**Background**

Technicians in data rooms and street cabinets link transceivers to distribution frames. The transceiver has a duplex LC port, and the frame has two SC adapters up to 100 mm apart. They need a short two-fibre single-mode patch cord, LC to SC, that can be swapped live by hand.

**Goals**

- Reach at least 1 m, tip to tip, and weigh at most 30 g.
- Insertion loss at most 0.3 dB, return loss at least 50 dB, over 1,000 matings.
- The LC pair comes out in one movement, with under 30 N from a thumb. SC plugs release singly, but not when their cord is pulled.
- The two fibres can be crossed over on site without cutting.
- Each plug bears 44 N along its cord, and 15 N sideways close behind the plug.
- Tips stay clean until use. Each leg can be identified.

**Constraints**

- LC, IEC 61754-20: body 4.47 mm square for 12.1 mm, pitch 6.25 ±0.05 mm, ferrule 1.249 mm. The free tip stands 10.4 mm before the catch, retreats at least 0.5 mm and presses with 5 to 6 N mated.
- SC, IEC 61754-4: body 8.95 x 7.35 mm, key 1.7 mm wide, ferrule 2.499 mm. The mated tip stands 7.0 mm before the catch and presses with 7.8 to 11.8 N.
- Nothing stiff reaches more than 70 mm behind a plug's nose, because of cabinet doors. Fibre bends stay above 30 mm radius.
- −40 to +75 °C, damp air.
- 200,000 cords a year. This is a low-priced stock item, so cost matters much.
- The maker is a cable-assembly firm with fibre polishing and test, moulding, turning, milling, stamping, spring coiling and plating, and the usual cable, ceramic, tubing and packaging suppliers.

## Design

Lengths along a plug are measured from its nose towards the cord.

**What the brief turns into**

Three loads size the plugs: the 44 N cord pull plus the ferrule spring, the 15 N side pull, and the springs themselves. The pull must never reach the glass. The ferrules have to float, yet not turn.

**Two ends, two ways of letting go**

1. **The SC plugs stay separate.** A joined pair would be quicker to insert, but it fixes the spacing, and the adapters may be 100 mm apart. Each SC leg runs free for about 130 mm behind its boot before a shrunk band joins it to the other.

2. **The LC plugs share a removable clip.** A single duplex housing saves a piece but fixes the polarity. The H-shaped clip has side mouths 3.59 mm high, and the 4.47 mm rear bodies snap through them, so a finished cord can be crossed over. The clip holds each plug over 6 mm with 0.02 mm total play, about 0.2° of tilt.

3. **One lever works both latches.** It is 9 mm wide and 0.45 mm thick, rises from the clip's rear edge and covers both latch tips. The clip's roof stops the latches at 18°. The clip is V-0 PA12, tough enough for so thin a lever and steady in damp air.

4. **The SC lock tells cord from hand.** The adapter's hooks drop behind two ridges on the inner frame, so a pull on the cord only loads them. The outer grip slides back 2 mm, and its ramps lift the hooks to 4.15 mm from the axis, past ridges of 3.6 mm. The grip's windows then meet the ridges and draw the plug out. A thumb latch would need finger room at every adapter.

**Pressing glass on glass**

5. **Each ferrule is pressed into a brass carrier.** The bought zirconia ferrules go into sockets 0.019 mm smaller. Two teeth in the SC frame run in slots in the hub. The LC flange is a 2.5 mm hexagon in a 2.65 mm hole. Both carriers rest on a forward seat and have a metal rear stop, after 2 mm in the SC and 1 mm in the LC.

6. **The springs are stainless wire, with G taken as 70 GPa.**
   - SC: 0.5 mm wire, 3.2 mm outside, 9 active coils, 3.1 N/mm. Mated, it is compressed 2.95 mm: 9.1 N.
   - LC: 0.35 mm wire, 2.45 mm outside, 7 active coils, 2.0 N/mm. Mated, it is compressed 2.7 mm: 5.5 N.

**Keeping 44 N off the fibre**

7. **Yarn is crimped to metal.** An aluminium sleeve closes on the yarn over a brass post, then on the jacket. The pull runs through the brass lugs into the frame's side windows. Glue alone would put the load on the buffer and fibre.
   - SC windows: (44 + 9) N / 2.5 mm² = 21 MPa.
   - LC windows: (44 + 5.5) N / 1.1 mm² = 45 MPa.

8. **The LC post is brass and runs 5.9 mm into the frame.** A plastic tube moulded in one with the rear body would be cheaper. But with 15 N at the crimp ring's end, a tube of this size sees 15 N x 18.4 mm / 3.02 mm³ = 91 MPa at the frame's mouth. That is too much for unfilled plastic and leaves a glass-filled one little margin. Brass bears it, and also the 136 MPa in the post's first groove. The rear body is therefore PBT-GF30 moulded round the post. It doesn't flex, so glass filling does no harm.

9. **Boots spread the bend.** Both are V-0 TPE. The SC boot ends at 56.5 mm and has eleven pairs of slots. The LC boot has none and is 5.4 mm wide, which leaves 0.85 mm between neighbours at 6.25 mm pitch.

**Plastics where the port is the gauge**

10. **The SC grip and LC frame are unfilled V-0 PBT.** Ports gauge their outsides, and PBT hardly swells in damp air. Acetal flexes further, for the latch and the snaps, but isn't flame-retardant. A 1.2 mm slit lets the LC frame open over lugs 4.0 mm across.

11. **The SC frame is PA6.** Its nose wall is 0.3 mm, thinning to 0.25 mm at the mouth, and nylon flows well enough to try that, but a trial mould has yet to show that it fills. Nylon swells, but 1.5% takes the 6.2 mm width only to 6.29 mm, inside a 6.4 mm grip. The hub's seat lies 0.5 mm behind the catch, so the tip's reach moves by less than 0.01 mm.

**Making 200,000 cords a year**

- Grip and frames: injection moulded, with a core from each end and the long bores drafted. The windows open sideways.
- LC rear body: insert moulded. Clip: moulded, with pockets straight through.
- Boots: moulded with side slides, then stripped off a core pin, so their inner lips are ramped.
- Caps and number rings: moulded in TPE and soft PVC. Half the rings are printed 1, half 2.
- Hubs, flanges, SC rear bodies and LC posts: turned from free-cutting brass, milled (except the flanges), tumbled and nickel plated.
- Crimp sleeves and rings: turned aluminium, with bores 0.5 mm wider before crimping so that they pass over jacket and yarn.
- Springs: coiled, with closed ends. The LC springs are sorted by force.
- Bought: zip cord with two 3 mm legs and 0.9 mm buffers, zirconia ferrules, shrink tubing.

**Building one cord**

1. Cut the cord, split the legs, shrink on the two bands.
2. Thread number rings (1s on one leg, 2s on the other), boots, shrink tubes and sleeves onto the jacket, and rear bodies and springs onto the buffer.
3. Press the ferrules into hubs and flanges. Strip the fibres, glue them in, cure and cleave.
4. Snap the frames onto the SC rear bodies and LC posts, trapping carrier and spring.
5. Spread the yarn, crimp twice, shrink the LC tubes, push the boots home.
6. Polish and inspect the tips.
7. Snap on the SC grips from the nose. Snap the LC plugs into the clip, checking polarity.
8. Measure loss, fit the caps, coil.

**Verdicts**

The model that follows still lacks the LC latch, lugs and windows that the 44 N pull needs, and a shorter lever tip. It can't be released without them.

- Reach 1 m: met, 1.19 m.
- Mass 30 g: met, about 26 g, of which 15 g is cord.
- Adapters 100 mm apart: met. Each leg swings out 50 mm, which takes 95 mm in two bends of 40 mm radius, and about 130 mm runs free.
- Crossing over, LC release in one movement and single SC release, all without tools: met by the layout.
- LC pitch: not shown. Nominal sizes give 6.25 ±0.02 mm inside the clip when dry and at most 6.29 mm in damp air. That leaves 0.01 mm for moulding scatter, and PA12 grows another 0.03 mm by +75 °C. The clip's tolerances must be worked out with both before release. PA6 swollen by 1.5% would add 0.09 mm and miss. The clip is therefore moulded in V-0 PA12, which swells by at most 0.3%, or 0.02 mm, no more than its play takes up. At the free noses, 13.5 mm ahead of it, that play lets each plug swing 0.055 mm, so the pitch can be 0.11 mm out until the port lines the plugs up. That is no miss: the pair has to follow ports anywhere within ±0.05 mm, so the play must stay.
- LC tip: met, 10.4 mm before the catch, with 1.0 mm of retreat.
- LC force: met at nominal, 5.5 N. A 10% spring scatter would just pass both limits, so every LC spring is pressed to its mated length of 4.5 mm and kept only if it gives 5.2 to 5.8 N. That leaves 0.2 N, or 0.1 mm of length, for scatter in the other pieces, whose tolerances have still to be added up.
- SC tip and force: met, 7.35 mm free with 2 mm of float, so 7.0 mm mated with 9.1 N.
- Port body sizes, key and ferrule diameters: met as drawn, LC 4.47 mm square for 12.1 mm with a 1.249 mm ferrule, SC 8.95 x 7.35 mm with a 1.7 mm key and a 2.499 mm ferrule. The SC grip's finger ribs stand 0.1 mm proud above and below, but only from 15.6 mm behind its front.
- 70 mm behind the nose: met. The SC number ring ends at 59.9 mm and the LC ring at 45.4 mm.
- Bend radius: met as coiled, about 50 mm in the coil but only just over 30 mm where the SC legs swing into it. Behind the boots under a side pull, to be tested.
- 44 N pull: to be tested on the SC plug, missed on the LC plug. The LC ears bear higher than the latch's root, so in a port with open latch windows the latch relies on friction not to fold up. Without friction its root would see 49.5 N x 1.4 mm / 0.28 mm³ = 248 MPa, so the ears must bear nearer the root's height. The shape has to be worked out against the port, and release may get stiffer. The 45 MPa in the LC windows is also nearer to PBT's limit than to acetal's, and beyond it at +75 °C, where PBT keeps about half its strength. Lugs and windows must therefore bear on more area, and they need the pull test too.
- 15 N side pull: to be tested on both plugs. The LC frame's slit mouth has to be worked out first, as the post presses on it with 15 N x 24.3 mm / 5.9 mm = 62 N.
- Release under 30 N: to be tested. The ears should drop about 1.2 mm. Pressed home, the lever clears the port's 12.1 mm by only 0.02 mm, less than moulding scatter, so its tip must be shortened.
- Loss, 1,000 matings, temperature and damp air: to be tested. The PVC rings will stiffen in the cold.
- Clean tips: met by four caps that keep dust off. Nothing is sealed.
- Leg identity: met. The four number rings are moulded alike, so two are printed 1 and two 2, and each leg bears the same number at both ends.
- Fire: acetal and ordinary TPE are not flame-retardant, and a site that demands V-0 plastics couldn't take plugs made of them. The boots are therefore V-0 TPE, and the SC grips and LC frames unfilled V-0 PBT, which hardly swells either. Ordinary TPE is left only in the caps, which come off before use. PBT stretches less before it breaks, so the strain in latch and snaps needs calculating, then testing in it.
- Cost: not costed. Pieces and labour must be priced at 200,000 a year.

**What I accept**

- The LC post's wall is 0.35 mm round its spring, because the 4.47 mm frame leaves no more.
- The lever may take a set under a whole thumb, so it needs cycling on first articles.

design.py (build123d, millimetres) builds the pieces and their assembly, and ends with product, the parts list, where each made piece names the folder of its shop programs. Its other words: bodies: what moves as one, the first standing still; joins: how the copies of a body hold; joints: a tree, each at 0 in the pose drawn; flexible: thin and springy; stops: copies that meet at the end of a range; followers: pushed along until they touch; springs: their two ends; cables: drawn only; order: each copy with the way it comes from, and how far; show: about six seconds of the product at work; limbs: a latch, tab or flap that bends as part of its piece; yearly: how many are made in a year; spec: the ratings, loads, sizes and flows of such a product; tools: tool points with their payload.

FILE: design.py
"""Duplex single-mode patch cord, LC to SC. Plug pieces lie along z, from the plug's nose toward the cord; key and latch are on +y."""
from math import cos, degrees, radians, sin, sqrt, tan

from build123d import *

CORD_D, BUFFER_D = 3.0, 0.9
CORD_PULL = 44  # newtons that each plug bears
DRAFT = 0.5
TAPER = 2 * tan(radians(DRAFT))  # what a drafted bore gains in diameter a millimetre
PLAY = 0.2  # between mouldings that slide, and the over-travel of a snap
EDGE = 0.15  # chamfer on noses and turned ends
TIGHT = 0.2  # of soft caps, boots and rings that are stretched on
SHRUNK = 0.02  # a shrink tube hugs what it closes on
CRIMP = 0.5  # by which a crimp closes a bore: open, a sleeve slides over the jacket and the spread yarn
CRIMP_WALL, JACKET_CRIMP_D, CRIMP_CONE = 0.35, 2.7, 0.9  # as crimped
BUFFER_BORE_D, FUNNEL, SOCKET_LEAD_IN = 1.0, 0.3, 0.1  # in hub and flange
CAP_GRIP = 1.2  # the length of ferrule that a cap grips, with less force than the ferrule's spring has

# SC plug face, IEC 61754-4
SC_FERRULE_D, SC_FERRULE_L, SC_TIP = 2.499, 10.5, -1.65  # the tip stands 7.35 before the catch, and 7.0 mated
SC_NOSE_D, SC_NOSE_L = 4.8, 5.4
SC_RIDGE, SC_CATCH, SC_RIDGE_W = 4.8, 5.7, 7.2  # the adapter's hooks drop behind the ridges
GRIP_W, GRIP_H, GRIP_L = 8.95, 7.35, 25
KEY_W, KEY_H, KEY_FROM, KEY_TO = 1.7, 0.85, 4.8, 9.8

# SC frame and grip
SC_FRAME_W, SC_FRAME_H, SC_FRAME_L = 6.2, 5.4, 16
SC_CORNERS = (0.9, 0.4)  # key side and far side: the grip fits one way only
GRIP_FORWARD, GRIP_STROKE = 0.5, 2
WINDOW_W, WINDOW_FROM, WINDOW_TO = 3.4, SC_RIDGE - GRIP_STROKE - GRIP_FORWARD, 9.8
RAMP_W, RAMP_TOP, RAMP_FOOT, RAMP_TO, RAMP_HIGH, GRIP_LEAD_IN = 5.4, 3.7, 5.5, 7.5, 4.15, 0.7
WAIST_FROM, WAIST_TO, WAIST_DEEP = 13, 22.3, 0.3
RIBS, RIB_FROM, RIB_PITCH, RIB_W, RIB_H = 6, 15.8, 1, 0.45, 0.1

# SC inside
SC_SEAT, SC_SEAT_D, SC_FLOAT, SC_SPLIT = 6.2, 3, 2, 6.8
SC_BARB_W, GRIP_THROAT_W, GRIP_MOUTH_W, GRIP_MOUTH_L = 7.4, 6.7, 7.7, 0.6  # the grip springs over ridges and barbs at its throat
HUB_D, HUB_FLANGE_L, HUB_ROOT_D, HUB_TAIL_D = 4.6, 2, 3.5, 2.1
HUB_SOCKET_D, HUB_WELL_D, HUB_SLOT_W, HUB_SLOT_R = 2.48, 2.3, 1.0, 2.3
HUB_SOCKET_TO, HUB_WELL_TO, HUB_SHOULDER, HUB_END = SC_TIP + SC_FERRULE_L, 9.5, 10, 13.5
SC_SPRING = dict(wire=0.5, outer=3.2, active_coils=9, free_length=11.1, fitted_length=8.5)  # 9.1 N mated
SC_BODY_FROM, SC_BODY_D, SC_POCKET_D, SC_PASSAGE_D = SC_SEAT + HUB_FLANGE_L + SC_FLOAT, 4.8, 3.3, 1.5
SC_POCKET_TO = HUB_SHOULDER + SC_SPRING["fitted_length"]
SC_MOUTH_D, SC_MOUTH_TO = 3.8, HUB_SHOULDER + SC_FLOAT + PLAY  # the pocket's mouth takes the hub's root as the ferrule is pushed back
LUG_D, LUG_FROM, LUG_TO, LUG_ROOM = 5.9, 12.8, 14.4, 2.9
SC_LUGS = dict(shank=SC_BODY_D, cutter=2, span=82)
COLLAR_D, COLLAR_FROM, COLLAR_TO, KNURL_D, KNURL_TO = 5.4, SC_FRAME_L + PLAY, 19.5, 3.4, 24.5
SC_SLEEVE = dict(post=KNURL_D, start=20.5, step=24.9, end=29.5)

# SC boot and cap
SC_BOOT_FRONT_D, SC_BOOT_D, SC_BOOT_END_D, SC_BOOT_SWELL, SC_BOOT_BEND, SC_BOOT_TO = 5.2, 6, 4.2, 29, 33, 56.5
SLOT_W, SLOT_WEB = 0.55, 1.2
SLOTS = (30, 33.4, 36, 38.7, 41.4, 44, 46.4, 48.6, 50.6, 52.4, 54.2)
SC_CAP_D, SC_CAP_HEAD_D, SC_CAP_HEAD_L, SC_CAP_FROM, SC_CAP_TO = 4.5, 5.8, 1.3, -4.2, SC_NOSE_L - PLAY

# LC plug face, IEC 61754-20
LC_PITCH = 6.25
LC_FERRULE_D, LC_FERRULE_L, LC_TIP = 1.249, 6.5, -1.8
LC_SIDE, LC_CORNER, LC_FRAME_L = 4.47, 0.4, 12.1
LC_NOSE_D, LC_NOSE_L = 3.1, 3.1  # takes the port's sleeve holder, with room for the latch's over-travel
LC_CATCH, EARS_W, LATCH_ROOT_W, LATCH_W = 8.6, 4.3, 3.3, 2.3
LC_TOP = LC_SIDE / 2
LATCH_ROOT, LATCH_TIP, LATCH_TIP_T, LATCH_STROKE = (3.05, 3.8), (7, 13.8), 0.7, 18  # (y, z), (y, z), and degrees to its stop on the clip

# LC inside
LC_SEAT, LC_HEX_AF, LC_HEX_D, LC_HEX_TO, LC_FLOAT, LC_BORE_D = 3.8, 2.5, 2.9, 5.2, 1, 3.3
FLANGE_FROM, FLANGE_FACE_D, FLANGE_SOCKET_D, FLANGE_PLAY = 3.3, 1.9, 1.23, 0.15
GUIDE_D, GUIDE_TO = 1.65, 11  # the flange's tail takes the buffer right through the spring, and keeps the epoxy off it
LC_SPRING = dict(wire=0.35, outer=2.45, active_coils=7, free_length=7.2, fitted_length=5)  # 5.5 N mated
POST_FROM, LC_POCKET_D, LC_POCKET_TO = LC_HEX_TO + LC_FLOAT, 2.55, LC_HEX_TO + LC_SPRING["fitted_length"]  # the pocket ends well inside the frame
POST_D, POST_BORE_D, POST_TO, POST_GROOVE_D, POST_GROOVE_W = 3.25, 1.85, 26, 2.85, 0.8
POST_GROOVES, POST_KNURL = (13.6, 18.2, 22.4, 24.2), 15
POST_LUG_D, LC_LUGS = 4, dict(shank=POST_D, cutter=1, span=75)
LC_RING = dict(post=POST_D, start=21.5, step=26.3, end=30.5)
SHRINK_WALL, SHRINK_TO = 0.2, 36

# LC rear body, clip, boot and cap
LC_WINDOW_W, LC_WINDOW_FROM, LC_WINDOW_TO, LC_SLIT, LC_HINGE_W = 2, 7.8, 9.1, 1.2, 2
LC_SHOULDER, LC_BODY_TO, LC_PAD, LC_PAD_W = LC_FRAME_L + PLAY, 20.5, 0.45, 1.7
CLIP_FROM, CLIP_TO, CLIP_HOOK_TO, CLIP_WALL, CLIP_LIP, CLIP_FLOOR_BACK, CLIP_PLAY = 13.5, 19.5, 16.5, 0.8, 0.45, 1.8, 0.01
CLIP_TOP, CLIP_W = LC_TOP + CLIP_PLAY + CLIP_WALL, LC_PITCH + LC_SIDE + 2 * (CLIP_PLAY + CLIP_WALL)
LEVER_W, LEVER_T, LEVER_TIP, LEVER_STROKE = 9, 0.45, 13.4, 28.5  # pressed home, it stays behind the frames' 12.1
LEVER_R, LEVER_CENTRE = 4.9, (2.65, 14.6)  # its back: radius and centre (y, z)
LC_BOOT_D, LC_BOOT_END_D, LC_BOOT_BEND, LC_BOOT_TO = 5.4, 4.4, 29, 42
LC_CAP_D, LC_CAP_HEAD_D, LC_CAP_HEAD_L, LC_CAP_FROM, LC_CAP_TO = 2.9, 4.5, 1, -3.6, LC_NOSE_L - PLAY

# Number rings and split bands
MARKER_D, MARKER_FROM, MARKER_TO, LOBE_W, LOBE_REACH, LOBE_ANGLE = 5.6, 0.4, 3.4, 1.6, 4.1, 33
BAND_L, BAND_WALL, BAND_R = 17, 0.3, 65

# The cord as coiled, clockwise from the SC end: (bearing, radius, height) of the split legs and the bands, (radius, height, lean) of the joined pair
LEG_PITCH, COIL_FROM, COIL_STEP = 3.05, 99, -45
SC_LEGS = [[(214, 67.5, 4.2), (179, 72, 5.5)], [(214, 63.5, 4.9), (179, 68.5, 2.5)]]
BANDS = [(135, 70, 7.5), (91, 61.6, 3.4)]
COIL = [(68.7, 9.4, 5), (62.8, 8, 10), (61.1, 5.5, 0), (63, 3.5, 10), (62, 3.9, 0), (60, 5.9, -5), (62, 8.6, 5), (63.2, 10.2, 5),
        (58.8, 8.6, 15), (56.7, 4.9, 15), (57.7, 3.7, -10), (57.2, 4, 0), (54.5, 4.8, 0), (54, 4.7, 0), (57.8, 4.9, 10), (61.3, 3.7, 5)]
LC_LEGS = [[(69, 64, 3.6), (44, 65, 1.6), (9, 65.7, 6.3)], [(69, 60.6, 1.7), (44, 61.5, 1.6), (9, 63.7, 1.7)]]


def spun(profile, mode=Mode.ADD):
    """Revolves corners (diameter, z) about the plug's axis."""
    with BuildSketch(Plane.XZ) as half:
        Polygon(*[(d / 2, z) for d, z in profile], align=None)
    return revolve(half.sketch, Axis.Z, mode=mode)


def solid(contour, mode=Mode.ADD):
    """Revolves a contour that is closed along the axis."""
    return spun([(0, contour[0][1]), *contour, (0, contour[-1][1])], mode)


def bore(d, start, end):
    solid([(d, start), (d, end)], Mode.SUBTRACT)


def block(w, h, start, end, mode=Mode.ADD, y=0):
    with Locations((0, y, (start + end) / 2)):
        Box(w, h, end - start, mode=mode)


def both_sides(corners, width, mode=Mode.ADD, y=0):
    """A prism of corners (x, z), width across y, on the +x and the -x side."""
    with BuildSketch(Plane.XZ.offset(-y)) as outline:
        Polygon(*corners, align=None)
        mirror(about=Plane.YZ)
    extrude(outline.sketch, width / 2, both=True, mode=mode)


def windows(width, start, end):
    """Cuts through both side walls, with round corners."""
    with BuildSketch(Plane.YZ) as opening:
        with Locations((0, (start + end) / 2)):
            RectangleRounded(width, end - start, PLAY)
    extrude(opening.sketch, GRIP_W, both=True, mode=Mode.SUBTRACT)


def tube(outer, inner, start, end):
    with BuildPart() as piece:
        solid([(outer, start), (outer, end)])
        bore(inner, start, end)
    return piece.part


def ferrule(d, tip, length):
    """Zirconia, with its fibre glued in and polished flush"""
    with BuildPart() as piece:
        solid([(d - 0.6, tip), (d, tip + 0.5), (d, tip + length - EDGE), (d - EDGE, tip + length)])
    return piece.part


def fibre_way(socket_d, start, floor, end):
    """Cuts the ferrule's socket with its lead-in, and the bore in which the buffer is potted with its funnel."""
    solid([(socket_d + 2 * SOCKET_LEAD_IN, start), (socket_d, start + SOCKET_LEAD_IN), (socket_d, floor), (BUFFER_BORE_D, floor),
           (BUFFER_BORE_D, end - FUNNEL / 2), (BUFFER_BORE_D + FUNNEL, end)], Mode.SUBTRACT)


def sleeve_sizes(post, slack):
    """(outside, bore) of a crimp sleeve over its post and over the jacket, while both bores are wider by slack."""
    return [(round(sqrt((d + 2 * CRIMP_WALL) ** 2 - d ** 2 + (d + slack) ** 2), 2), d + slack) for d in (post, JACKET_CRIMP_D)]


def lug_path(shank, cutter, span):
    """The cutter's way round one side of a collar, of which two lugs are left; it stops span degrees short of the way round the other side."""
    return CenterArc((0, 0), (shank + cutter) / 2 + 0.01, span / 2, 180 - span)


def cut_lugs(sizes, start, end):
    with BuildSketch(Plane.XY.offset(start)) as cuts:
        SlotArc(lug_path(**sizes), sizes["cutter"])
        mirror(about=Plane.XZ)
    extrude(cuts.sketch, end - start, mode=Mode.SUBTRACT)


def drill_point(d):
    return d / 2 / tan(radians(118 / 2))


def crimp_sleeve(post, start, step, end, slack=0):
    """Crimped twice: its front clamps the yarn on the post, and its tail the jacket. The yarn is not drawn"""
    (front, front_bore), (tail, tail_bore) = sleeve_sizes(post, slack)
    with BuildPart() as sleeve:
        spun([(front, start), (front, step), (tail, step + CRIMP_CONE), (tail, end),
              (tail_bore, end), (tail_bore, step + drill_point(front_bore - tail_bore)), (front_bore, step), (front_bore, start)])
    return sleeve.part


def spring(sizes):
    """The room that the coil takes"""
    return tube(sizes["outer"], sizes["outer"] - 2 * sizes["wire"], 0, sizes["fitted_length"])


def cap(stem, head, thick, start, end, ferrule_d, tip):
    with BuildPart() as piece:
        solid([(head, start), (head, start + thick), (stem, start + thick), (stem - (end - start) * TAPER, end)])
        fillet(piece.edges().group_by(Axis.Z)[0], 0.3)
        grip = tip + 0.5 + CAP_GRIP
        solid([(ferrule_d - TIGHT - 0.05, tip - 0.8), (ferrule_d - TIGHT, grip), (ferrule_d + 0.02, grip + 0.4), (ferrule_d + 0.1, end - 0.3),
               (ferrule_d + 0.3, end)], Mode.SUBTRACT)  # grips the ferrule behind its chamfer, and bottoms in the frame before it can touch the tip
    return piece.part


# SC plug

def sc_section(play=0, z=0):
    with BuildSketch(Plane.XY.offset(z)) as section:
        Rectangle(SC_FRAME_W + play, SC_FRAME_H + play)
        for side, size in zip((-1, 0), SC_CORNERS):
            chamfer(section.vertices().group_by(Axis.Y)[side], size)
    return section.sketch


def keys(width):
    """The section of the hub's two slots, and of the teeth that run in them."""
    with BuildSketch(Plane.XY.offset(SC_SEAT)) as section:
        with PolarLocations(HUB_SLOT_R + 0.5, 2):
            SlotCenterToCenter(1, width)
    return section.sketch


def sc_frame_cores():
    """The rooms in front of and behind the hub's seat."""
    with BuildPart() as front:
        solid([(SC_NOSE_D + SC_NOSE_L * TAPER, 0), (SC_NOSE_D, SC_NOSE_L), (SC_SEAT_D, SC_NOSE_L), (SC_SEAT_D, SC_SEAT)])
    with BuildPart() as rear:
        solid([(SC_BODY_D, SC_SEAT), (SC_BODY_D + (SC_FRAME_L - SC_SEAT) * TAPER, SC_FRAME_L)])
        extrude(keys(HUB_SLOT_W - PLAY), SC_BODY_FROM - SC_SEAT - 2 * PLAY, mode=Mode.SUBTRACT)
        with BuildSketch(Plane.XZ):  # slots that leave two spring arms
            with Locations((0, SC_FRAME_L)):
                SlotOverall(2 * (SC_FRAME_L - SC_SPLIT), LUG_ROOM, rotation=90)
        extrude(amount=SC_FRAME_H / 2, both=True)
        split(bisect_by=Plane.XY.offset(SC_FRAME_L), keep=Keep.BOTTOM)
    return front.part, rear.part


def make_sc_frame():
    cores, side, ridge, barb = sc_frame_cores(), SC_FRAME_W / 2, SC_RIDGE_W / 2, GRIP_FORWARD + WINDOW_TO
    with BuildPart() as frame:
        extrude(sc_section(), SC_FRAME_L)
        both_sides([(side, SC_RIDGE), (ridge, SC_RIDGE), (ridge, SC_CATCH), (side, SC_CATCH)], WINDOW_W - 2 * PLAY)
        both_sides([(side, barb - 1.4), (SC_BARB_W / 2, barb - 0.3), (SC_BARB_W / 2, barb), (side, barb)], WINDOW_W - 2 * PLAY)  # barbs that keep the grip on
        add(cores, mode=Mode.SUBTRACT)
        windows(LUG_ROOM, LUG_FROM - PLAY, LUG_TO)  # for the rear body's lugs
    return frame.part


def grip_cores():
    section = sc_section(PLAY, WINDOW_TO)
    with BuildPart() as front:
        extrude(section, -WINDOW_TO, taper=-DRAFT)
    with BuildPart() as rear:
        extrude(section, GRIP_L - WINDOW_TO, taper=-DRAFT)
        for z, width, height in ((WINDOW_TO, GRIP_THROAT_W, WINDOW_W - PLAY), (GRIP_L - GRIP_MOUTH_L, SC_RIDGE_W, WINDOW_W + PLAY), (GRIP_L, GRIP_MOUTH_W, WINDOW_W + 2 * PLAY)):
            with BuildSketch(Plane.XY.offset(z)):
                Rectangle(width, height)
        loft(ruled=True)  # lead-in for the frame's ridges and barbs
    return front.part, rear.part


def make_sc_grip():
    cores, side, face = grip_cores(), GRIP_W / 2, GRIP_H / 2
    waist, edge = side - WAIST_DEEP, face - side * TAPER / 2
    with BuildPart() as grip:
        with BuildSketch() as section:  # drafted from the parting line
            Polygon((0, face), (-side, edge), (-side, -edge), (0, -face), (side, -edge), (side, edge), align=None)
            fillet([corner for corner in section.vertices() if corner.X], 0.4)
        extrude(amount=GRIP_L)
        both_sides([(side - GRIP_LEAD_IN, 0), (side, 0), (side, 1)], GRIP_H, Mode.SUBTRACT)
        both_sides([(side, WAIST_FROM), (waist, WAIST_FROM + 1.5), (waist, WAIST_TO - 0.8), (side, WAIST_TO)], GRIP_H, Mode.SUBTRACT)
        with BuildSketch(Plane.XY.offset(WAIST_FROM + 1)):  # the corners under the fingers are rounder
            Rectangle(GRIP_W + 1, GRIP_H + 1)
            RectangleRounded(GRIP_W + 0.1, GRIP_H + 0.1, 1.4, mode=Mode.SUBTRACT)
        extrude(amount=GRIP_L, mode=Mode.SUBTRACT)
        with BuildSketch(Plane.XZ.offset(-face - KEY_H)):  # key, with a round nose
            with Locations((0, (KEY_FROM + KEY_TO) / 2)):
                SlotOverall(KEY_TO - KEY_FROM, KEY_W, rotation=90)
            with Locations((0, KEY_TO - KEY_W / 2)):
                Rectangle(KEY_W, KEY_W)
        extrude(amount=KEY_H + 0.1)
        for z in (RIB_FROM + k * RIB_PITCH for k in range(RIBS)):  # finger ribs on all four sides
            block(2 * (waist + RIB_H), RAMP_W, z - RIB_W / 2, z + RIB_W / 2)
            block(SC_FRAME_W, GRIP_H + 2 * RIB_H, z - RIB_W / 2, z + RIB_W / 2)
        both_sides([(side, WAIST_TO + 0.3), (side - RIB_H, WAIST_TO + 0.3), (side - RIB_H, GRIP_L - 0.7), (side, GRIP_L - 0.7)],
                   RAMP_W - 1, Mode.SUBTRACT)  # thumb panels
        both_sides([(side, 0), (RAMP_HIGH, 0), (RAMP_HIGH, RAMP_TOP), (SC_FRAME_W / 2, RAMP_FOOT), (SC_FRAME_W / 2, RAMP_TO), (side, RAMP_TO)],
                   RAMP_W, Mode.SUBTRACT)  # ramps that lift the adapter's hooks
        windows(WINDOW_W, WINDOW_FROM, WINDOW_TO)
        add(cores, mode=Mode.SUBTRACT)
    return grip.part


HUB = [(HUB_D - 2 * EDGE, SC_SEAT), (HUB_D, SC_SEAT + EDGE), (HUB_D, SC_SEAT + HUB_FLANGE_L), (HUB_ROOT_D, SC_SEAT + HUB_FLANGE_L),
       (HUB_ROOT_D, HUB_SHOULDER), (HUB_TAIL_D, HUB_SHOULDER), (HUB_TAIL_D, HUB_END)]


def make_sc_hub():
    with BuildPart() as hub:
        solid(HUB)
        fibre_way(HUB_SOCKET_D, SC_SEAT, HUB_SOCKET_TO, HUB_END)
        bore(HUB_WELL_D, SC_SEAT, HUB_WELL_TO)  # holds the epoxy
        extrude(keys(HUB_SLOT_W), HUB_FLANGE_L, mode=Mode.SUBTRACT)
    return hub.part


SC_BODY = [(SC_BODY_D - EDGE, SC_BODY_FROM), (SC_BODY_D, SC_BODY_FROM + EDGE), (SC_BODY_D, LUG_FROM), (LUG_D, LUG_TO - 0.4), (LUG_D, LUG_TO),
           (SC_BODY_D, LUG_TO), (SC_BODY_D, COLLAR_FROM), (COLLAR_D, COLLAR_FROM), (COLLAR_D, COLLAR_TO), (KNURL_D, COLLAR_TO),
           (KNURL_D, KNURL_TO - 2 * EDGE), (KNURL_D - 4 * EDGE, KNURL_TO)]


def make_sc_rear_body():
    """Its knurled tail is drawn plain"""
    with BuildPart() as body:
        solid(SC_BODY)
        solid([(SC_MOUTH_D, SC_BODY_FROM), (SC_MOUTH_D, SC_MOUTH_TO), (SC_POCKET_D, SC_MOUTH_TO + drill_point(SC_MOUTH_D - SC_POCKET_D)),
               (SC_POCKET_D, SC_POCKET_TO)], Mode.SUBTRACT)  # the cone leads the spring in
        bore(SC_PASSAGE_D, SC_POCKET_TO, KNURL_TO)
        cut_lugs(SC_LUGS, LUG_FROM, LUG_TO)
    return body.part


def make_sc_crimp_sleeve(slack=0):
    return crimp_sleeve(**SC_SLEEVE, slack=slack)


def boot_mouth(mouth, post, start, step, end):
    """The front of a boot's bore: a lead-in, a lip that drops in front of the crimp sleeve and is ramped to strip off its core, and the seat on the sleeve."""
    seat = post + 2 * CRIMP_WALL - 0.1
    return [(post + 0.5, mouth), (post + 0.1, mouth + 0.3), (post + 0.1, start - 0.3), (seat, start - 0.05), (seat - 0.05, step)]

SC_BOOT_BORE = [*boot_mouth(COLLAR_TO, **SC_SLEEVE), (JACKET_CRIMP_D + 2 * CRIMP_WALL + 0.1, SC_SLEEVE["step"] + CRIMP_CONE),
                (JACKET_CRIMP_D + 2 * CRIMP_WALL, SC_SLEEVE["end"] + 0.3), (CORD_D, SC_BOOT_TO)]


def make_sc_boot():
    with BuildPart() as boot:
        solid([(SC_BOOT_FRONT_D, COLLAR_TO), (SC_BOOT_FRONT_D, SC_BOOT_SWELL - 1.4), (SC_BOOT_D, SC_BOOT_SWELL), (SC_BOOT_D, SC_BOOT_BEND),
               (SC_BOOT_END_D, SC_BOOT_TO)])
        solid(SC_BOOT_BORE, Mode.SUBTRACT)
        for k, z in enumerate(SLOTS):  # pairs of slots, each a quarter turn from the last
            with Locations((0, 0, z)), PolarLocations((SC_BOOT_D + SLOT_WEB) / 2, 2, 90 * k):
                Box(SC_BOOT_D, SC_BOOT_D, SLOT_W, mode=Mode.SUBTRACT)
    return boot.part


def make_sc_cap():
    return cap(SC_CAP_D, SC_CAP_HEAD_D, SC_CAP_HEAD_L, SC_CAP_FROM, SC_CAP_TO, SC_FERRULE_D, SC_TIP)

# LC plug

FLANGE = [(FLANGE_FACE_D, FLANGE_FROM), (LC_HEX_AF - 0.1, LC_SEAT), (LC_HEX_D, LC_SEAT + 0.3), (LC_HEX_D, LC_HEX_TO), (GUIDE_D, LC_HEX_TO),
          (GUIDE_D, GUIDE_TO)]


def lc_frame_cores():
    with BuildPart() as front:
        solid([(LC_NOSE_D, 0), (LC_NOSE_D, LC_NOSE_L), (FLANGE_FACE_D, LC_NOSE_L), FLANGE[0]])
    with BuildPart() as rear:
        solid(FLANGE[:2])  # the flange's cone centres in this seat
        with BuildSketch(Plane.XY.offset(LC_SEAT)):
            RegularPolygon((LC_HEX_AF + FLANGE_PLAY) / 2, 6, major_radius=False)
        extrude(amount=POST_FROM - LC_SEAT)
        mouth = LC_BORE_D + (LC_FRAME_L - POST_FROM) * TAPER
        solid([(LC_BORE_D, POST_FROM - PLAY), (mouth, LC_FRAME_L - 0.3), (mouth + 0.3, LC_FRAME_L)])
        with BuildSketch(Plane.XZ):  # this slit, with its round end, lets the frame open over the post's lugs
            with Locations((0, LC_FRAME_L)):
                SlotOverall(2 * (LC_FRAME_L - LC_SEAT - PLAY), LC_SLIT, rotation=90)
        extrude(amount=LC_TOP)
        split(bisect_by=Plane.XY.offset(LC_FRAME_L), keep=Keep.BOTTOM)
        block(LC_HINGE_W, mouth / 2, POST_FROM - PLAY, LC_FRAME_L, y=mouth / 4)  # and this flat spreads the bending over its top wall
    return front.part, rear.part


def make_lc_frame():
    cores, root_z, (tip_y, tip_z) = lc_frame_cores(), LATCH_ROOT[1], LATCH_TIP
    ramp, heel = [(3.95, 6.4), (4.7, 7.4), (5, LC_CATCH)], (3.85, LC_CATCH)
    root = [(LC_TOP, 1.2), (3.1, 1.2), (3.4, 1.5), (3.4, root_z), *ramp, heel, (3.3, 6.5), (2.67, root_z - 0.1), (LC_TOP, root_z - 0.1)]
    tail = [ramp[-1], (6.45, tip_z - 2), (tip_y, tip_z - 1.4), LATCH_TIP, (tip_y - LATCH_TIP_T, tip_z), (tip_y - LATCH_TIP_T - 0.15, tip_z - 0.8), heel]
    with BuildPart() as frame:
        with BuildSketch():
            RectangleRounded(LC_SIDE, LC_SIDE, LC_CORNER)
        extrude(amount=LC_FRAME_L)
        chamfer(frame.faces().sort_by(Axis.Z)[0].edges(), EDGE)
        for outline, width in ((root, LATCH_ROOT_W), ([*ramp, heel], EARS_W), (tail, LATCH_W)):  # the latch: spring, ears and tail
            with BuildSketch(Plane.YZ):
                Polygon(*outline, align=None)
            extrude(amount=width / 2, both=True)
        fillet(frame.edges().filter_by(Axis.X).sort_by_distance((0, LC_TOP, root_z))[:2], 0.2)  # no notch under the latch
        add(cores, mode=Mode.SUBTRACT)
        windows(LC_WINDOW_W, LC_WINDOW_FROM, LC_WINDOW_TO)
    return frame.part


def make_lc_flange():
    with BuildPart() as flange:
        solid(FLANGE)
        with BuildSketch():
            RegularPolygon(LC_HEX_AF / 2, 6, major_radius=False)
        extrude(amount=GUIDE_TO, mode=Mode.INTERSECT)
        fibre_way(FLANGE_SOCKET_D, FLANGE_FROM, LC_TIP + LC_FERRULE_L, GUIDE_TO)
    return flange.part


POST = [(POST_D - EDGE, POST_FROM), (POST_D, POST_FROM + EDGE), (POST_D, LC_WINDOW_FROM + 0.1), (POST_LUG_D, LC_WINDOW_TO - 0.25), (POST_LUG_D, LC_WINDOW_TO),
        (POST_D, LC_WINDOW_TO), (POST_D, POST_TO - 2 * EDGE), (POST_D - 4 * EDGE, POST_TO)]


def make_lc_post():
    """Seats the spring, and carries the cord's pull and side pull into the frame. Its knurl, which keys it in the moulding, is drawn plain"""
    with BuildPart() as post:
        solid(POST)
        for z in POST_GROOVES:  # two anchor it in the moulding, two hold the yarn
            spun([(POST_GROOVE_D, z), (POST_D, z), (POST_D, z + POST_GROOVE_W), (POST_GROOVE_D, z + POST_GROOVE_W)], Mode.SUBTRACT)
        bore(LC_POCKET_D, POST_FROM, LC_POCKET_TO)
        bore(POST_BORE_D, LC_POCKET_TO, POST_TO)
        cut_lugs(LC_LUGS, LC_WINDOW_FROM, LC_WINDOW_TO)  # for the frame's windows
    return post.part


def make_lc_rear_body():
    post, wide = make_lc_post(), LC_SIDE + 2 * LC_PAD
    with BuildPart() as body:
        for side, start in ((LC_SIDE, LC_SHOULDER), (wide, CLIP_TO + PLAY / 2)):  # the flange lies behind the clip
            with BuildSketch(Plane.XY.offset(start)):
                RectangleRounded(side, side, LC_CORNER)
            extrude(amount=LC_BODY_TO - start)
        block(LC_SIDE - 2 * LC_CORNER, 2 * LC_PAD, LC_SHOULDER, CLIP_FROM - PLAY / 2, y=LC_TOP)  # this pad lies in front of it
        block(wide, LC_PAD_W, CLIP_FROM, LC_BODY_TO, y=LC_PAD_W / 2)  # side ribs, which key it the right way up
        block(LC_SLIT - 0.1, LC_TOP, LC_FRAME_L - 1.5, LC_SHOULDER, y=-LC_TOP / 2)  # a tongue in the frame's slit keeps the two square
        add(post, mode=Mode.SUBTRACT)
        bore(LC_POCKET_D, POST_FROM, POST_TO)
    return body.part


def make_lc_crimp_ring(slack=0):
    return crimp_sleeve(**LC_RING, slack=slack)


def shrink_tube():
    """Shrunk over the ring's tail and the jacket."""
    inside = [(JACKET_CRIMP_D + 2 * CRIMP_WALL - SHRUNK, z) for z in (LC_RING["step"] + CRIMP_CONE, LC_RING["end"] + 0.1)]
    inside += [(CORD_D - SHRUNK, z) for z in (LC_RING["end"] + CRIMP_CONE, SHRINK_TO)]
    with BuildPart() as piece:
        spun([*inside, *[(d + 2 * SHRINK_WALL, z) for d, z in inside[::-1]]])
    return piece.part


LC_BOOT_BORE = [*boot_mouth(LC_BODY_TO, **LC_RING), (POST_D + 2 * CRIMP_WALL - 0.2, LC_RING["end"] + CRIMP_CONE), (CORD_D + 2 * SHRINK_WALL - 0.1, SHRINK_TO),
                (CORD_D + 0.1, SHRINK_TO + 0.5), (CORD_D, LC_BOOT_TO)]


def make_lc_boot():
    with BuildPart() as boot:
        solid([(LC_BOOT_D, LC_BODY_TO), (LC_BOOT_D, LC_BOOT_BEND), (LC_BOOT_END_D, LC_BOOT_TO)])
        solid(LC_BOOT_BORE, Mode.SUBTRACT)
    return boot.part


def make_lc_cap():
    return cap(LC_CAP_D, LC_CAP_HEAD_D, LC_CAP_HEAD_L, LC_CAP_FROM, LC_CAP_TO, LC_FERRULE_D, LC_TIP)


def make_duplex_clip():
    """An H whose jaws snap over the finished plugs from either side."""
    pocket, side = LC_SIDE + 2 * CLIP_PLAY, CLIP_W / 2
    lip = pocket / 2 - CLIP_LIP
    with BuildPart() as clip:
        with BuildSketch(Plane.XY.offset(CLIP_FROM)):
            RectangleRounded(CLIP_W, 2 * CLIP_TOP, 0.6)
            with GridLocations(LC_PITCH, 0, 2, 1):
                RectangleRounded(pocket, pocket, LC_CORNER, mode=Mode.SUBTRACT)
                with Locations((0, LC_PAD_W / 2)):  # channels for the inner ribs
                    Rectangle(pocket + 2 * LC_PAD, LC_PAD_W + 0.1, mode=Mode.SUBTRACT)
            Polygon((LC_PITCH / 2, -lip), (side - 0.5, -lip), (side, -lip - 0.35), (side, lip + 0.35), (side - 0.5, lip), (LC_PITCH / 2, lip),
                    align=None, mode=Mode.SUBTRACT)  # the mouth, with its lead-ins
            split(bisect_by=Plane.YZ)
            mirror(about=Plane.YZ)
        extrude(amount=CLIP_TO - CLIP_FROM)
        both_sides([(side - CLIP_FLOOR_BACK, CLIP_HOOK_TO), (side, CLIP_HOOK_TO), (side, CLIP_TO), (side - CLIP_FLOOR_BACK, CLIP_TO)], CLIP_TOP, Mode.SUBTRACT, -CLIP_TOP)  # the lower lips are short
        with BuildSketch(Plane.YZ) as lever:  # thumb lever, over both latch tips
            with BuildLine():
                back, under = [CenterArc(LEVER_CENTRE, r, 0, 90) for r in (LEVER_R, LEVER_R - LEVER_T)]
                Polyline(back @ 0, ((back @ 0).X, LEVER_TIP), ((under @ 0).X, LEVER_TIP), under @ 0)
                Line(back @ 1, under @ 1)
            make_face()
            chamfer(lever.vertices().group_by(Axis.Y)[0].sort_by(Axis.X)[-1], LEVER_T / 2)
        extrude(amount=LEVER_W / 2, both=True)
        fillet(clip.edges().filter_by(Axis.X).sort_by_distance((0, CLIP_TOP, CLIP_TO - 2 * LEVER_T))[0], 0.25)  # no notch at its root
    return clip.part


# Cord

def make_number_ring():
    """Printed 1 or 2, the same at both ends of a leg. The print is not drawn"""
    with BuildPart() as ring:
        with BuildSketch(Plane.XY.offset(MARKER_FROM)):
            Circle(MARKER_D / 2)
            with PolarLocations(LOBE_REACH / 2, 2, -LOBE_ANGLE, 2 * LOBE_ANGLE, endpoint=True):
                RectangleRounded(LOBE_REACH, LOBE_W, 0.6)
            Circle((CORD_D - TIGHT) / 2, mode=Mode.SUBTRACT)
        extrude(amount=MARKER_TO - MARKER_FROM)
    return ring.part


def make_split_band():
    """Shrunk round both legs, and bent with them."""
    with BuildPart() as band:
        with BuildSketch(Plane.XZ):
            SlotCenterToCenter(LEG_PITCH, CORD_D + 2 * BAND_WALL, rotation=90)
            SlotCenterToCenter(LEG_PITCH, CORD_D - SHRUNK, rotation=90, mode=Mode.SUBTRACT)
        revolve(axis=Axis((-BAND_R, 0, 0), (0, 0, 1)), revolution_arc=degrees(BAND_L / BAND_R))
    return band.part


def lying(nose, yaw, roll):
    return Pos(nose) * Rot(0, 0, yaw) * Rot(-90, 0, 0) * Rot(0, 0, roll)


def at(plug, z, y=0):
    return (plug * Pos(0, y, z)).position


def aft(plug):
    return plug.z_axis.direction


def polar(bearing, radius, height):
    return Vector(radius, 0, height).rotate(Axis.Z, bearing)


SC = [lying((21.9, -104.2, GRIP_W / 2), 57.5, 90), lying((42.6, -85.2, GRIP_W / 2), 75.5, 90)]
DUPLEX = lying((74.7, -76.3, CLIP_W / 2), 0, -90)
LC = [DUPLEX * Pos(side * LC_PITCH / 2, 0, 0) for side in (1, -1)]
BAND_AT = [Rot(0, 0, bearing) * Pos(radius, 0, height) for bearing, radius, height in BANDS]
GRIP_AT = (2, GRIP_FORWARD + GRIP_STROKE)


def leg(k):
    """The centre line of leg k in runs, from its SC plug to its LC plug."""
    up, turn = (0.5 - k) * LEG_PITCH, degrees(BAND_L / BAND_R)
    coil = [polar(COIL_FROM + i * COIL_STEP, r + up * sin(radians(lean)), z + up * cos(radians(lean))) for i, (r, z, lean) in enumerate(COIL)]
    held = [Line(at(SC[k], SC_SLEEVE["step"]), at(SC[k], SC_BOOT_TO + MARKER_TO)),
            *[ThreePointArc(*[(band * Pos(polar(a, BAND_R, up) - (BAND_R, 0, 0))).position for a in (turn, turn / 2, 0)]) for band in BAND_AT],
            Line(at(LC[k], LC_BOOT_TO + MARKER_TO), at(LC[k], LC_RING["step"]))]
    ways = [[polar(*p) for p in SC_LEGS[k]], coil, [polar(*p) for p in LC_LEGS[k]]]
    free = [Spline(a @ 1, *way, b @ 0, tangents=(a % 1, b % 0), tangent_scalars=(1, 1)) for a, way, b in zip(held, ways, held[1:])]
    return [run for pair in zip(held, free) for run in pair] + held[-1:]


def stations(runs):
    """Places and directions along a leg, 15 apart at most."""
    shares = [(run, i / n) for run in runs for n in [int(run.length / 15) + 1] for i in range(n)]
    return [["cord", run @ share, run % share] for run, share in [*shares, (runs[-1], 1)]]


if __name__ == "__main__":
    marker = make_number_ring()
    assembly = Compound(children=[
        *BAND_AT * make_split_band(),  # Split band
        *[p * Pos(0, 0, SC_BOOT_TO) for p in SC] * marker,  # Number ring
        *[p * Pos(0, 0, LC_BOOT_TO) * Rot(0, 0, turn) for p, turn in zip(LC, (-105, 98))] * marker,  # Number ring
        *SC * make_sc_frame(),  # SC frame
        *SC * ferrule(SC_FERRULE_D, SC_TIP, SC_FERRULE_L),  # SC ferrule
        *SC * make_sc_hub(),  # SC hub
        *[p * Pos(0, 0, HUB_SHOULDER) for p in SC] * spring(SC_SPRING),  # SC spring
        *SC * make_sc_rear_body(),  # SC rear body
        *SC * make_sc_crimp_sleeve(),  # SC crimp sleeve
        *[p * Rot(0, 0, -40) for p in SC] * make_sc_boot(),  # SC boot
        *[p * Pos(0, 0, z) for p, z in zip(SC, GRIP_AT)] * make_sc_grip(),  # SC grip
        *SC * make_sc_cap(),  # SC cap
        *LC * make_lc_frame(),  # LC frame
        *LC * ferrule(LC_FERRULE_D, LC_TIP, LC_FERRULE_L),  # LC ferrule
        *LC * make_lc_flange(),  # LC flange
        *[p * Pos(0, 0, LC_HEX_TO) for p in LC] * spring(LC_SPRING),  # LC spring
        *LC * make_lc_rear_body(),  # LC rear body
        *LC * make_lc_post(),  # LC post
        *LC * make_lc_crimp_ring(),  # LC crimp ring
        *LC * shrink_tube(),  # Shrink tube
        *LC * make_lc_boot(),  # LC boot
        *LC * make_lc_cap(),  # LC cap
        DUPLEX * make_duplex_clip(),  # Duplex clip-1
    ])

BLUE, WHITE, MILKY, YELLOW = "#3578b8 plastic", "#f2f0ee plastic", "#e6e5e3 plastic", "#f7c30c plastic"


def made(material, finish, *names, **more):
    return {name: {"folder": name.lower().replace(" ", "_"), "material": material, "finish": finish, **more} for name in names}


def slide(name, on, plug, ends, **more):
    return {"name": name, "type": "slide", "on": on, "moves": name, "at": at(plug, 0), "axis": aft(plug), "range": ends, **more}


def push(plug, n, *names, way=-1):
    """Steps that put copies or groups on along the plug's axis, from its nose or (way 1) from the cord's side."""
    return [{"put": [f"{name} {n}" if name[0] == "@" else f"{name}-{n}"], "from": way * aft(plug), "travel": 45} for name in names]


def grips(back):
    return {f"SC grip {n}": GRIP_FORWARD + back - z for n, z in enumerate(GRIP_AT, 1)}


def both(moves):
    return {f"{name} {n}": value for name, value in moves.items() for n in (1, 2)}


bodies, joins, joints, stops, springs, cables, followers = {"cord": []}, [], [], [], [], [], []
limbs = [{"name": "lever", "of": "Duplex clip-1", "box": [[-LEVER_W, CLIP_TOP + 0.1, LC_CATCH], [LEVER_W, 9, LC_BODY_TO]],
          "at": at(DUPLEX, CLIP_TO - LEVER_T / 2, CLIP_TOP + 0.1), "axis": -DUPLEX.x_axis.direction, "range": [0, LEVER_STROKE]}]
# Bands and number rings grip the cord itself. Boots, shrink tubes and sleeves wait on the jacket, and rear bodies and springs on the buffer,
# while the fibre is glued in; the LC rear body is moulded round its post, and the tips are polished before they are capped
order = [{"put": ["Split band-1", "Split band-2"]}, *[step for n, plug in enumerate(SC + LC, 1) for step in push(plug, n, "Number ring")]]
for n, sc, lc in zip((1, 2), SC, LC):
    bodies |= {f"SC ferrule {n}": [f"SC ferrule-{n}", f"SC hub-{n}"], f"LC ferrule {n}": [f"LC ferrule-{n}", f"LC flange-{n}"],
               f"SC grip {n}": [f"SC grip-{n}"], f"SC cap {n}": [f"SC cap-{n}"], f"LC cap {n}": [f"LC cap-{n}"]}
    # The grip snaps on and then slides, the shrink tube is shrunk on by heat, and the crimps hold the yarn between them
    joins += [[f"{a}-{n}", f"{b}-{n}", how] for a, b, how in (
        ("SC ferrule", "SC hub", "press"), ("SC rear body", "SC frame", "snap"), ("SC grip", "SC frame", "snap"), ("SC crimp sleeve", "SC rear body", "crimp"),
        ("SC boot", "SC crimp sleeve", "snap"), ("LC ferrule", "LC flange", "press"), ("LC rear body", "LC post", "overmould"),
        ("LC post", "LC frame", "snap"), ("LC crimp ring", "LC post", "crimp"), ("Shrink tube", "LC crimp ring", "press"), ("LC boot", "LC crimp ring", "snap"))]
    joins += [["Duplex clip-1", f"LC rear body-{n}", "snap"]]
    grip_ends = [grips(back)[f"SC grip {n}"] for back in (0, GRIP_STROKE)]
    joints += [slide(f"SC grip {n}", "cord", sc, grip_ends, holds_by="hand")]
    stops += [{"joint": f"SC grip {n}", "at": end, "between": [f"SC grip-{n}", f"SC frame-{n}"]} for end in grip_ends]
    for kind, plug, carrier, seat, travel, front, rear in (("SC", sc, "hub", "rear body", SC_FLOAT, HUB_SHOULDER, SC_POCKET_TO),
                                                           ("LC", lc, "flange", "post", LC_FLOAT, LC_HEX_TO, LC_POCKET_TO)):
        name = f"{kind} ferrule {n}"
        joints += [slide(name, "cord", plug, [0, travel]), slide(f"{kind} cap {n}", name, plug, [0, 12], axis=-aft(plug), loose=True, holds_by=[f"{kind} cap-{n}", f"{kind} ferrule-{n}"])]
        stops += [{"joint": name, "at": end, "between": [f"{kind} {carrier}-{n}", f"{kind} {stop}-{n}"]} for end, stop in ((0, "frame"), (travel, seat))]
        springs += [{"copy": f"{kind} spring-{n}", "from": ["cord", at(plug, rear)], "to": [name, at(plug, front)]}]
    jacket = stations(leg(n - 1))  # one leg of the zip cord: LSZH jacket, aramid yarn and a buffered 9/125 fibre, potted in epoxy in hub and flange
    fibre = [[f"SC ferrule {n}", at(sc, HUB_SOCKET_TO), aft(sc)], *jacket, [f"LC ferrule {n}", at(lc, LC_TIP + LC_FERRULE_L), -aft(lc)]]
    cables += [{"d": CORD_D, "finish": YELLOW, "through": jacket}, {"d": BUFFER_D, "finish": WHITE, "through": fibre}]
    limbs += [{"name": f"latch {n}", "of": f"LC frame-{n}", "box": [[-LC_TOP, LC_TOP + 0.1, LATCH_ROOT[1]], [LC_TOP, 8, 15]],
               "at": at(lc, LATCH_ROOT[1], LATCH_ROOT[0]), "axis": lc.x_axis.direction, "range": [0, LATCH_STROKE]}]
    stops += [{"joint": f"latch {n}", "at": LATCH_STROKE, "between": [f"latch {n}", "Duplex clip-1"]}]
    followers += [{"joint": f"latch {n}", "between": [f"latch {n}", "lever"], "toward": -1}]
    order += [{"group": f"SC ferrule {n}", "steps": [{"put": [f"SC hub-{n}"]}, *push(sc, n, "SC ferrule")]},
              {"group": f"SC plug {n}", "steps": [
                  {"put": [f"SC frame-{n}"]}, *push(sc, n, "@SC ferrule", "SC spring", "SC rear body", "SC crimp sleeve", "SC boot", way=1),
                  *push(sc, n, "SC grip", "SC cap")]}, *push(sc, n, "@SC plug"),
              {"group": f"LC body {n}", "steps": [{"put": [f"LC post-{n}"]}, *push(lc, n, "LC rear body", way=1)]},
              {"group": f"LC ferrule {n}", "steps": [{"put": [f"LC flange-{n}"]}, *push(lc, n, "LC ferrule")]},
              {"group": f"LC plug {n}", "steps": [
                  {"put": [f"LC frame-{n}"]}, *push(lc, n, "@LC ferrule", "LC spring", "@LC body", "LC crimp ring", "Shrink tube", "LC boot", way=1), *push(lc, n, "LC cap")]}]

order += [{"group": "LC pair 1", "steps": [{"put": ["Duplex clip-1"]}, *[
    {"put": [f"@LC plug {n}"], "from": side * DUPLEX.x_axis.direction, "travel": 10} for n, side in ((1, 1), (2, -1))]]}, *push(DUPLEX, 1, "@LC pair")]

product = {
    "name": "Duplex single-mode patch cord, LC to SC",  # a 1 m cord, 1.19 m from tip to tip as coiled here
    "yearly": 200000,
    "pieces": {
        **made("PBT V0", BLUE, "SC grip", "LC frame"),  # unfilled, for the latch and the snaps
        **made("PBT-GF30 V0", BLUE, "LC rear body"),
        **made("PA6 V0", WHITE, "SC frame"),
        **made("PA12 V0", BLUE, "Duplex clip"),  # tough enough for its thin lever, and swells too little to spoil the plugs' pitch
        **made("TPE V0", BLUE, "SC boot"), **made("TPE V0", WHITE, "LC boot"), **made("TPE", MILKY, "SC cap", "LC cap"),
        **made("PVC", "#f0b41e plastic", "Number ring"), **made("stainless steel 304", "stainless steel", "SC spring", "LC spring"),
        **made("brass C360", "nickel", "SC hub", "SC rear body", "LC flange", "LC post"),
        **made("aluminium 6061-T4", "aluminium", "SC crimp sleeve", "LC crimp ring", set=True),
        "SC ferrule": {"bought": "zirconia ferrule 2.499 x 10.5, bore 0.125", "material": "zirconia ceramic", "finish": "white ceramic", "grams": 0.3},
        "LC ferrule": {"bought": "zirconia ferrule 1.249 x 6.5, bore 0.125", "material": "zirconia ceramic", "finish": "white ceramic", "grams": 0.05},
        "Shrink tube": {"bought": "thin-wall heat-shrink tube 4.8/2.4", "material": "polyolefin", "finish": WHITE, "flexible": True},
        "Split band": {"bought": "thin-wall heat-shrink tube 6/3", "material": "polyolefin", "finish": "black plastic", "flexible": True},
    },
    "bodies": bodies, "joins": joins, "joints": joints, "stops": stops, "springs": springs, "cables": cables, "limbs": limbs, "followers": followers, "order": order,
    "show": [{"move": both({"SC cap": 12, "LC cap": 12}), "seconds": 1},
             {"move": both({"SC ferrule": SC_FLOAT, "LC ferrule": LC_FLOAT}) | grips(0), "seconds": 1},
             {"move": {"lever": LEVER_STROKE} | grips(GRIP_STROKE), "seconds": 1.2},
             {"move": both({"SC ferrule": 0, "LC ferrule": 0}), "seconds": 0.8},
             {"move": {"lever": 0} | both({"SC grip": 0}), "seconds": 1},
             {"move": both({"SC cap": 0, "LC cap": 0}), "seconds": 1}],
    "spec": {"mates": [["LC frame-1", "LC duplex plug"], ["SC grip-1", "SC plug"]],
             "grams": 26,  # of which about 15 are cord
             "loads": [{"on": f"{body}-1", "newtons": CORD_PULL, "way": aft(plug)} for body, plug in (("SC crimp sleeve", SC[0]), ("LC crimp ring", LC[0]))],
             "swap": {"pull": aft(DUPLEX), "grip": "Duplex clip-1", "release": "lever", "tools": False}},  # and each SC plug by its grip
}
